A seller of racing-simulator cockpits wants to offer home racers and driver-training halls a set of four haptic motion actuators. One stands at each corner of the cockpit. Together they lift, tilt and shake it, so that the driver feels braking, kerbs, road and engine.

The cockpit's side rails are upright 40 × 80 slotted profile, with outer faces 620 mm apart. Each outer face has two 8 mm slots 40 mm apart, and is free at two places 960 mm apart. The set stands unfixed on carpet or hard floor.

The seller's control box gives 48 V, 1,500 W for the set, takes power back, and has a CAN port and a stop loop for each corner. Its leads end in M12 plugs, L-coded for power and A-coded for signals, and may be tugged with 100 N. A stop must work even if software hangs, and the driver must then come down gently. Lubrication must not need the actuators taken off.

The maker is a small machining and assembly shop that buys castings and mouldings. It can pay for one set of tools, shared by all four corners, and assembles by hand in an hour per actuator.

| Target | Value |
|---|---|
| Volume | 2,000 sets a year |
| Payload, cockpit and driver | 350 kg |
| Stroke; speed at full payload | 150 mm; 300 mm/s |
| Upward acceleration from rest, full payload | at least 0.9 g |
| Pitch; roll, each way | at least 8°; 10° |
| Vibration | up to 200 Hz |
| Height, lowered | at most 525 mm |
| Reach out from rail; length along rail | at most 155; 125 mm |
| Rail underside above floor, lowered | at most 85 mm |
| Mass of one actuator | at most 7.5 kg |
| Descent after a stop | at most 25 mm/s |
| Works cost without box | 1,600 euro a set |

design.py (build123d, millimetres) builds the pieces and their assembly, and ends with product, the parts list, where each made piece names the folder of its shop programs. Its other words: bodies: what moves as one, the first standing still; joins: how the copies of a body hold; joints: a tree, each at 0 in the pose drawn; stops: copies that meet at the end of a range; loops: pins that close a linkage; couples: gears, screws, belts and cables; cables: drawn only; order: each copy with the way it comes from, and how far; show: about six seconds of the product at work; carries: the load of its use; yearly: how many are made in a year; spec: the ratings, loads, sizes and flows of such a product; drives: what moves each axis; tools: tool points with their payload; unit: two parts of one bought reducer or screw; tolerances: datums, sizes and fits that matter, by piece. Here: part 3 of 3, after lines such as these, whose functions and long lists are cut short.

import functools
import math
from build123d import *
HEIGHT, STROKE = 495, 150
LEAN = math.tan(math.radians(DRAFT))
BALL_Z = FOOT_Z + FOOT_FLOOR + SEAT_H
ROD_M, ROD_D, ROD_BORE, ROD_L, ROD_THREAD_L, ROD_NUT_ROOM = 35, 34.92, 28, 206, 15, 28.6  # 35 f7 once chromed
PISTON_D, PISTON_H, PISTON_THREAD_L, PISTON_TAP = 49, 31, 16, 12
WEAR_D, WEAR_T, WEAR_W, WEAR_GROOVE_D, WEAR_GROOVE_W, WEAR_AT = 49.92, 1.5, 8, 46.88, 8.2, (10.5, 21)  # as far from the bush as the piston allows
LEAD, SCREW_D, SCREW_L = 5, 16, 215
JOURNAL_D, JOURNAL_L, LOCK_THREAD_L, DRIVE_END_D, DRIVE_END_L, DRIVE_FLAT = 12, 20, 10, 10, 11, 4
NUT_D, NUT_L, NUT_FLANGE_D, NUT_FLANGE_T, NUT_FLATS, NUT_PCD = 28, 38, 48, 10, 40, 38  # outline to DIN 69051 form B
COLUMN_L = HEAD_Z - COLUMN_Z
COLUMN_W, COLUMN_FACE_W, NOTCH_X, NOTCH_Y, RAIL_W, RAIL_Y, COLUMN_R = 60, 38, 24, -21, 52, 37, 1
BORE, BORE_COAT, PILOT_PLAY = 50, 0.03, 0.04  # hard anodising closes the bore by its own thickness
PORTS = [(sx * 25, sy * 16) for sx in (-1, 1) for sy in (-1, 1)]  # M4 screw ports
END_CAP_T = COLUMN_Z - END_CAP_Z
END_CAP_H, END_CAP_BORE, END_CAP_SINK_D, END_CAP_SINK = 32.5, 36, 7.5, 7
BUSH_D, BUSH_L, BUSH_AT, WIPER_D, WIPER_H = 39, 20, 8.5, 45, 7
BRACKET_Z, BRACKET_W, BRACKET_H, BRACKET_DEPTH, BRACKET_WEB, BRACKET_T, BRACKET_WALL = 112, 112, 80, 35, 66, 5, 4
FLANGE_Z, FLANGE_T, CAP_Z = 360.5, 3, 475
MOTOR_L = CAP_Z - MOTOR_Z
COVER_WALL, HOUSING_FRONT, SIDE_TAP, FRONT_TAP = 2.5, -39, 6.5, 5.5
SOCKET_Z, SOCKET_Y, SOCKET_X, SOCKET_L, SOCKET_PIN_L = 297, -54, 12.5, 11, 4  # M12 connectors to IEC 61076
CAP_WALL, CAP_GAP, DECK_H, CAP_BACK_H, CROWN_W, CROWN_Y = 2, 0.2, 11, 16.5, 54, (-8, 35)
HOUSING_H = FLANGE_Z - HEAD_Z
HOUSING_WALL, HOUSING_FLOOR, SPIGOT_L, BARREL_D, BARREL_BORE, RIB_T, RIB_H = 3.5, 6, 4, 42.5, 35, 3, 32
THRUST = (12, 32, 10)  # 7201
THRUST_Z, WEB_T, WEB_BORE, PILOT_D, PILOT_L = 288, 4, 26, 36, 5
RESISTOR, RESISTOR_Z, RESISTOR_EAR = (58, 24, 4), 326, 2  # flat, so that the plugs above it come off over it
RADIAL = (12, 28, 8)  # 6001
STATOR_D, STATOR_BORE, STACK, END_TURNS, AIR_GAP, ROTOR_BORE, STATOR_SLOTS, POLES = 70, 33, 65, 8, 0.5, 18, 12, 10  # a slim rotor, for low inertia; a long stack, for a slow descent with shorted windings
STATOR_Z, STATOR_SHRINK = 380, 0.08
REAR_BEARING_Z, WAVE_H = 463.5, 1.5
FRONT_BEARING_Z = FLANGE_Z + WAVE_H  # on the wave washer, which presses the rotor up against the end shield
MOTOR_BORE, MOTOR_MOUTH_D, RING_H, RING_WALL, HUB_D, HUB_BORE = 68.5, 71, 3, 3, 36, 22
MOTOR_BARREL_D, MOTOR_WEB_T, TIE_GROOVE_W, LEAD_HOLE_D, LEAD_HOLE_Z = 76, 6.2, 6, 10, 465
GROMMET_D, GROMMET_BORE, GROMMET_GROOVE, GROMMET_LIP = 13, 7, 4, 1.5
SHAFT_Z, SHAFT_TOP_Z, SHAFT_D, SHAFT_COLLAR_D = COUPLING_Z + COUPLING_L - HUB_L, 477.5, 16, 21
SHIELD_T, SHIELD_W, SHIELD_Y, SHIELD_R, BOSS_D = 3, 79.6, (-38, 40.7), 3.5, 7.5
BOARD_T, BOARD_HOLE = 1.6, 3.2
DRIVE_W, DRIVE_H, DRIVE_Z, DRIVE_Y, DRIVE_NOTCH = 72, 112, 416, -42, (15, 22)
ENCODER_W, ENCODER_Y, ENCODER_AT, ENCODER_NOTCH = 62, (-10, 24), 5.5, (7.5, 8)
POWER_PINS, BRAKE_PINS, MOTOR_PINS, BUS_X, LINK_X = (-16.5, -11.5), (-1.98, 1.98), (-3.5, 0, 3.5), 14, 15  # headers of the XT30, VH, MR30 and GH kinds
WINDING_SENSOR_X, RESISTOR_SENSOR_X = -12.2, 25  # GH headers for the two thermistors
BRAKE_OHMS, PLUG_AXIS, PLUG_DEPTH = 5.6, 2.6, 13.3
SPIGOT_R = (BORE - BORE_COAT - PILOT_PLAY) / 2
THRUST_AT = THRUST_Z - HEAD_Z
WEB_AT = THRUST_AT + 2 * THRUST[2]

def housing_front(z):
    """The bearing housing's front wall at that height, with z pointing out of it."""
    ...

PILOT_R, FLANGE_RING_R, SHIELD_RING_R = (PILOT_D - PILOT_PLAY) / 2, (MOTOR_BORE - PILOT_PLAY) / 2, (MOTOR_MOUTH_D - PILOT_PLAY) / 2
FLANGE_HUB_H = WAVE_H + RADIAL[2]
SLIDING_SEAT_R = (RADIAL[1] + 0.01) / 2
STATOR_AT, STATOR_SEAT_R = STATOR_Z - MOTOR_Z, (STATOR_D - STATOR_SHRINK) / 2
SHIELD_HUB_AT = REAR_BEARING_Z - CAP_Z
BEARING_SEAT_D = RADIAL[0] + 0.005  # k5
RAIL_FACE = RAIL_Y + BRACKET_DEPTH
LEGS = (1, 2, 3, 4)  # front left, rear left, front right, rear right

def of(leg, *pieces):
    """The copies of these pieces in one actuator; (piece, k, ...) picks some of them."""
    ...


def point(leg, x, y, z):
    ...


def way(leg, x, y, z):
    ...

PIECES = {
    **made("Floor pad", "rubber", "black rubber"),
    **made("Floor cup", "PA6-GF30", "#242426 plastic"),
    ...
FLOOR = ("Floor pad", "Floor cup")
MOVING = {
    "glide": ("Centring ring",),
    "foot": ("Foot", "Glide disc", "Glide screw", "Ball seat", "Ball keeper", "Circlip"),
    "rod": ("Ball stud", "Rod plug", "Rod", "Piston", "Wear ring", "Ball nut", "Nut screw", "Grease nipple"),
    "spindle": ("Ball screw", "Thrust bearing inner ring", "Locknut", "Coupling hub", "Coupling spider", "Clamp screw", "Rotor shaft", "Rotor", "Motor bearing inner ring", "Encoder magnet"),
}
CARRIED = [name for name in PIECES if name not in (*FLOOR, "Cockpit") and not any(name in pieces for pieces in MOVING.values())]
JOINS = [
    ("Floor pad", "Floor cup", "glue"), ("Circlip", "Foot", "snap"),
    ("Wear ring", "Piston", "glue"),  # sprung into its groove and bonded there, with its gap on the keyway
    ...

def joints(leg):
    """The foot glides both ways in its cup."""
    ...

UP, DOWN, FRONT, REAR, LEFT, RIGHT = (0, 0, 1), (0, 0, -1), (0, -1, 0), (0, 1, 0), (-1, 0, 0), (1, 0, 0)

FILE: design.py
def building(leg):
    """One actuator, from its groups."""
    def put(pieces, toward=None, travel=0, **more):
        step = {"put": [f"@{pieces[1:]} {leg}"] if pieces[0] == "@" else of(leg, *(pieces if isinstance(pieces, list) else [pieces])), **more}
        return {**step, "from": way(leg, *toward), "travel": travel} if toward else step

    def group(name, *steps):
        return {"group": f"{name} {leg}", "steps": list(steps)}

    def bearing(kind, k):
        return [(f"{kind} bearing inner ring", k), (f"{kind} bearing outer ring", k)]

    return group(
        "actuator",
        put("Piston"), put("Rod", DOWN, 20), put("Rod plug", DOWN, 20), put("Wear ring", DOWN, 240), put(["Ball screw", "Ball nut"], UP, 200), put("Nut screw", UP, 25),
        put("Grease nipple", LEFT, 10),
        group("thrust block", put("Bearing housing"), put(bearing("Thrust", 2), DOWN, 30), put(bearing("Thrust", 1), DOWN, 20), put("Gland", DOWN, 10), put("Upper bumper", DOWN, 10)),
        put("@thrust block", UP, 60), put("Locknut", UP, 60),
        group("lower hub", put(("Coupling hub", 1)), put(("Clamp screw", 1), FRONT, 15), put("Coupling spider", UP, 15)),  # its screw is tightened through the hole in the front wall
        put("@lower hub", UP, 45),
        group("column", put("Column"), put("Guide key", UP, 210), put("Key screw", REAR, 20), put("Breather plug", LEFT, 10), put("Column slot nut", UP, 205), put("Set screw", REAR, 12)),
        put("@column", DOWN, 260), put(("Column screw", 5, 6, 7, 8), UP, 100),
        group("end cap", put("End cap"), put("Guide bush", UP, 35), put("Wiper", DOWN, 10), put("Lower bumper", UP, 10)),
        put("@end cap", DOWN, 50), put(("Column screw", 1, 2, 3, 4), DOWN, 30),
        group("motor",
              put("Motor flange"), put("Wave washer", UP, 12),
              group("rotor", put("Rotor shaft"), put("Rotor", UP, 105), put(bearing("Motor", 1), DOWN, 30), put(bearing("Motor", 2), UP, 20), put("Encoder magnet", UP, 5)),
              put("@rotor", UP, 30),
              group("stator", put("Motor housing"), put(["Stator", "Windings"], UP, 110), put("Lead grommet", FRONT, 10)),
              put("@stator", UP, 120), put("Flange screw", DOWN, 12), put("End shield", UP, 20), put("Shield screw", UP, 12),
              put(("Coupling hub", 2), DOWN, 15), put(("Clamp screw", 2), LEFT, 15)),
        put("@motor", UP, 35), put("Tie bolt", UP, 135),
        group("sockets", put("Socket plate"), put(["Power socket", "Bus socket"], DOWN, 25), put("Socket nut", UP, 20)),
        put("Braking resistor", FRONT, 10), put(("Board screw", 7, 8), (0, -1, -LEAN), 10), put("@sockets", FRONT, 30), put(("Board screw", 9, 10), (0, -1, -LEAN), 30),
        put("Thermal pad", FRONT, 10), put("Drive board", FRONT, 10), put(("Board screw", 1, 2, 3, 4), FRONT, 10),
        put("Encoder board", UP, 10), put(("Board screw", 5, 6), UP, 10),
        group("cover", put("Front cover"), put("Side lens", FRONT, 10)),
        put("@cover", FRONT, 45), put(("Cover screw", 1, 2, 3), LEFT, 12), put(("Cover screw", 4, 5, 6), RIGHT, 12),
        group("cap", put("Top cap"), {"put": of(leg, "Light window"), "path": [way(leg, 0, 4, -0.2), way(leg, 0, 0, -25)]}),
        put("@cap", UP, 25), put("Cap screw", UP, 20),
        group("foot", put("Foot"), put("Glide disc", DOWN, 5), put("Glide screw", DOWN, 12), put("Ball seat", UP, 25), put("Ball stud", UP, 20), put("Ball keeper", UP, 35), put("Circlip", UP, 30)),
        put("@foot", DOWN, 20), put("Bracket", REAR, 10), put("Bracket screw", REAR, 45))


def mounting(leg):
    """With the cockpit on blocks, the actuator goes onto its rail, and the cup under its foot."""
    end = [-1 if leg % 2 else 1, 0, 0]
    far, near = ((3, 4), (1, 2)) if leg in (1, 4) else ((1, 2), (3, 4))
    return [
        *[{"put": of(leg, ("Rail slot nut", *pair)), "from": end, "travel": 300} for pair in (far, near)],
        building(leg), {"put": [f"@actuator {leg}"], "from": way(leg, *FRONT), "travel": 40}, {"put": of(leg, "Rail screw"), "from": way(leg, *FRONT), "travel": 25},
        {"group": f"cup {leg}", "steps": [{"put": of(leg, "Floor cup")}, {"put": of(leg, "Floor pad"), "from": DOWN, "travel": 5}, {"put": of(leg, "Centring ring"), "from": UP, "travel": 25}]},
        {"put": [f"@cup {leg}"], "from": DOWN, "travel": 30},
    ]


def leads(leg):
    """The leads inside one head, each from its part to its header on the drive board."""
    def lead(d, colour, *through):
        return {"d": d, "finish": f"{colour} plastic", "through": [["platform", point(leg, *at), way(leg, *heading)] for at, heading in through]}

    plug_y, bottom, top = DRIVE_Y - BOARD_T - PLUG_AXIS, DRIVE_Z - DRIVE_H / 2, DRIVE_Z + DRIVE_H / 2
    pins_z, link_z, coil_y, coil_z = SOCKET_Z + SOCKET_L + SOCKET_PIN_L, CAP_Z + ENCODER_AT, -(STATOR_D + STATOR_BORE) / 4, STATOR_Z + STACK + END_TURNS
    resistor_y, resistor_exit, past_resistor = housing_front(RESISTOR_Z).position.Y - RESISTOR[2], RESISTOR_Z - RESISTOR[1] / 2 + 3, RESISTOR_Z
    bend, sensor_z, sensor_y = HOUSING_FRONT - plug_y, LEAD_HOLE_Z + 2.2, 13.5 - STATOR_D / 2
    return [
        *[lead(2, colour, ((x + BUS_X - SOCKET_X, SOCKET_Y, pins_z), UP), ((x, SOCKET_Y + 4, past_resistor), (0, 0.4, 1)), ((x, plug_y, bottom), UP), ((x, plug_y, bottom + PLUG_DEPTH), UP))
          for x, colour in zip(POWER_PINS, ("black", "red"))],
        lead(3.5, "grey", ((SOCKET_X, SOCKET_Y, pins_z), UP), (((SOCKET_X + BUS_X) / 2, SOCKET_Y + 4, past_resistor), (0, 0.4, 1)), ((BUS_X, plug_y, bottom), UP)),
        *[lead(1.6, "white", ((x, resistor_y, resistor_exit), FRONT), ((x, resistor_y - 6, resistor_exit + 6), UP), ((x, plug_y, bottom), UP), ((x, plug_y, bottom + PLUG_DEPTH), UP)) for x in BRAKE_PINS],
        lead(1.4, "brown", ((RESISTOR[0] / 2 - 10, resistor_y, resistor_exit), FRONT), ((RESISTOR[0] / 2 - 10, resistor_y - 5, resistor_exit + 5), UP), ((RESISTOR_SENSOR_X, plug_y, bottom), UP)),
        lead(1.4, "brown", ((0, sensor_y, coil_z), UP), ((0, sensor_y, sensor_z - bend), UP), ((0, sensor_y - bend, sensor_z), FRONT), ((0, HOUSING_FRONT - GROMMET_LIP, sensor_z), FRONT),
             ((0, plug_y, top + 1), UP), ((WINDING_SENSOR_X / 2, plug_y, top + 7), LEFT), ((WINDING_SENSOR_X, plug_y, top), DOWN)),
        *[lead(2, colour, ((0.6 * x, coil_y, coil_z), UP), ((0.6 * x, coil_y, LEAD_HOLE_Z - bend), UP), ((0.6 * x, coil_y - bend, LEAD_HOLE_Z), FRONT), ((0.6 * x, HOUSING_FRONT, LEAD_HOLE_Z), FRONT),
               ((x, plug_y, LEAD_HOLE_Z - bend), DOWN), ((x, plug_y, top - DRIVE_NOTCH[1] - PLUG_DEPTH), DOWN)) for x, colour in zip(MOTOR_PINS, ("blue", "yellow", "green"))],
        lead(2.5, "black", ((LINK_X, ENCODER_NOTCH[1], link_z + BOARD_T + 2), FRONT), ((LINK_X, CROWN_Y[0], link_z + 0.4), FRONT), ((LINK_X, SHIELD_Y[0] + 1, link_z + 0.4), FRONT),
             ((LINK_X, plug_y, top), DOWN)),
    ]


def fit(r, z, size, **more):
    """A round face about the piece's axis; its band lies on the size as drawn."""
    return {"at": [r, 0, z], "size": size, **more}


def level(r, z, place):
    return {"at": [r, 0, z], "place": place}


def toleranced(datums, *features):
    return {"general": "ISO 2768-mK", "datums": datums, "features": list(features)}


def pose(seconds, heave, pitch=0, roll=0):
    """Strokes of the four legs: pitch lifts the front pair, roll the left pair."""
    return {"move": {f"lift {leg}": heave + (pitch if leg % 2 else -pitch) + (roll if leg < 3 else -roll) for leg in LEGS}, "seconds": seconds}


product = {
    "name": "Four-post haptic motion actuator set",
    "yearly": 2000,
    "pieces": PIECES,
    "bodies": {
        "floor": [name for leg in LEGS for name in of(leg, *FLOOR)],
        "platform": [name for leg in LEGS for name in of(leg, *CARRIED)] + ["Cockpit-1"],
        **{f"{body} {leg}": of(leg, *pieces) for leg in LEGS for body, pieces in MOVING.items()},
    },
    "joins": [[a, b, how] for leg in LEGS for first, second, how in JOINS for a in of(leg, first) for b in of(leg, second)],
    "joints": [joint for leg in LEGS for joint in joints(leg)],
    "stops": [{"joint": f"lift {leg}", "at": 0, "between": of(leg, "Ball nut", "Upper bumper")} for leg in LEGS],
    "loops": [{"between": [f"foot {leg}", f"rod {leg}"], "type": "ball", "at": point(leg, 0, 0, BALL_Z), "axis": [0, 0, 1]} for leg in LEGS[1:]],
    "couples": [{"follows": f"spindle {leg}", "drive": f"lift {leg}", "ratio": 360 / LEAD, "between": of(leg, "Ball screw", "Ball nut"), "unit": True} for leg in LEGS],
    "drives": [{"joint": f"lift {leg}", "by": of(leg, "Stator", "Rotor"), "rated": 1400, "peak": 2800, "speed": 300, "brake": False} for leg in LEGS],
    "tools": [{"on": of(leg, "Bracket")[0], "at": point(leg, 0, RAIL_FACE, BRACKET_Z), "payload_kg": 350 / 4} for leg in LEGS],  # cockpit and driver together
    # 48 V, 7.8 A (the drive limits peaks to 13 A) for each actuator, from the control box that stands apart: power socket, red and black lead, XT30, 15 A fuse.
    # On the drive board: 12 V, 1 A for the chopper's driver and the stop loop; 5 V, 0.6 A for lamps and encoder board; 3.3 V, 0.15 A for the logic.
    # Stop loop, 12 V, 0.05 A: out through a 0.2 A fuse, GH 5, grey lead and bus socket to this actuator's own break contact of the stop button, and back.
    # It is the only supply of the bridges' gate drivers and of the relay's coil, so the button or a broken lead cuts the drive whatever the controller does.
    # When it opens, the timer's break input turns the low switches on; a store behind a diode keeps their drivers alive until the relay's contacts have closed.
    # Motor, 10 A rated and 20 A peak: three half bridges with shunts, MR30, three leads through the grommet. Its thermistor: GH 2, brown lead.
    # There is no brake: on a stop, a reset or the loss of any supply the relay's break contacts short the windings, and the loaded platform sinks onto the upper bumpers at about 10 mm/s.
    # Braking resistor, with its thermal fuse: chopper from 56 V, VH 2, two white leads. Its thermistor: GH 2, brown lead; above 90 C the drive lowers more slowly.
    # It takes the peaks; in lasting heave the energy of lowering flows back to the control box, whose fan-cooled shunt holds the supply under 54 V.
    # Encoder and window lamps: SPI and lamp data, GH 8, black lead.
    # CAN: bus socket, grey lead, GH 5. Each actuator has a port of its own on the control box, which gives it its corner; each link is terminated at both ends.
    "cables": [cable for leg in LEGS for cable in leads(leg)],
    "order": [{"put": ["Cockpit-1"]}, *[step for leg in LEGS for step in mounting(leg)]],
    "show": [{"light": True, "seconds": 0.2}, pose(1, STROKE), pose(0.6, 75), pose(0.7, 75, pitch=75), pose(1, 75, pitch=-75), pose(0.9, 75, roll=75), pose(1, 75, roll=-75), pose(0.6, 75),
             *[pose(0.1, heave) for heave in (81, 69, 81, 75)], pose(0.7, 0)],

    "tolerances": {
        "Rod": toleranced([[0, 0, 0], [ROD_D / 2, 0, ROD_L / 2]], fit(ROD_D / 2, ROD_L / 2, "js7", ra=0.4)),
        "Piston": toleranced([[NUT_PCD / 2, 0, PISTON_H], [NUT_D / 2, 0, PISTON_H - 5]], fit(NUT_D / 2, PISTON_H - 5, "H7"), fit(WEAR_GROOVE_D / 2, WEAR_AT[1] + WEAR_W / 2, "h8", position=0.04)),
        "Column": toleranced([[COLUMN_W / 2 - 2, 0, COLUMN_L], [BORE / 2, 0, COLUMN_L / 2]], fit(BORE / 2, COLUMN_L / 2, "H8", ra=0.4), level(COLUMN_W / 2 - 2, 0, 0.1)),
        "End cap": toleranced([[COLUMN_W / 2 - 2, 0, END_CAP_T], [SPIGOT_R, 0, END_CAP_H - 5]], fit(SPIGOT_R, END_CAP_H - 5, "h7"), fit(BUSH_D / 2, BUSH_AT + BUSH_L / 2, "H7", position=0.03),
                              fit(WIPER_D / 2, WIPER_H / 2, "H8")),
        "Bearing housing": toleranced([[PORTS[0][0] - 5, 0, 0], [SPIGOT_R, 0, -SPIGOT_L / 2]], fit(SPIGOT_R, -SPIGOT_L / 2, "h7"), fit(THRUST[1] / 2, THRUST_AT + THRUST[2], "H7", position=0.03, ra=1.6),
                                      fit(PILOT_D / 2, HOUSING_H - PILOT_L / 2, "H7", position=0.05), level(WEB_BORE / 2 + 1.5, WEB_AT, 0.05), level(BARREL_D / 2 - 1, HOUSING_H, 0.05)),
        "Motor flange": toleranced([[MOTOR_BORE / 2, 0, 0], [PILOT_R, 0, -PILOT_L / 2]], fit(PILOT_R, -PILOT_L / 2, "h7"), fit(FLANGE_RING_R, FLANGE_T + RING_H / 2, "h7", position=0.05),
                                   fit(SLIDING_SEAT_R, FLANGE_HUB_H / 2, "JS6", position=0.05, ra=1.6), level(HUB_BORE / 2 + 1.5, 0, 0.05), level(MOTOR_BORE / 2 + 3, FLANGE_T, 0.05)),
        "Motor housing": toleranced([[MOTOR_BORE / 2 + 3, 0, 0], [MOTOR_BORE / 2, 0, STATOR_AT / 2]], fit(MOTOR_BORE / 2, STATOR_AT / 2, "H7"),
                                    fit(STATOR_SEAT_R, STATOR_AT + STACK / 2, "JS7", position=0.03, ra=1.6), fit(MOTOR_MOUTH_D / 2, MOTOR_L - RING_H, "H7", position=0.03),
                                    level(MOTOR_MOUTH_D / 2 + 3, MOTOR_L, 0.05)),
        "End shield": toleranced([[MOTOR_MOUTH_D / 2 + 2, 0, 0], [SHIELD_RING_R, 0, -RING_H / 2]], fit(SHIELD_RING_R, -RING_H / 2, "h7"),
                                 fit(SLIDING_SEAT_R, SHIELD_HUB_AT + RADIAL[2] / 2, "JS6", position=0.03, ra=1.6), level(HUB_BORE / 2 + 1.5, SHIELD_HUB_AT + RADIAL[2], 0.05)),
        "Rotor shaft": toleranced([[SHAFT_D / 2 - 1, 0, REAR_BEARING_Z - SHAFT_Z], [BEARING_SEAT_D / 2, 0, REAR_BEARING_Z - SHAFT_Z + 4]],
                                  fit(BEARING_SEAT_D / 2, REAR_BEARING_Z - SHAFT_Z + 4, "js5", ra=0.8), fit(BEARING_SEAT_D / 2, FRONT_BEARING_Z - SHAFT_Z + 4, "js5", position=0.01, ra=0.8),
                                  fit(DRIVE_END_D / 2, DRIVE_END_L / 2, "h6", position=0.02), level(SHAFT_D / 2 - 1, FRONT_BEARING_Z + RADIAL[2] - SHAFT_Z, 0.05)),
    },
    "carries": [{"on": [name for leg in LEGS for name in of(leg, "Bracket")], "newtons": round(350 * 9.81)}],
    "spec": {"grams": 4 * 7100, "volts": 48, "watts": 1500, "rpm": 3600},
}
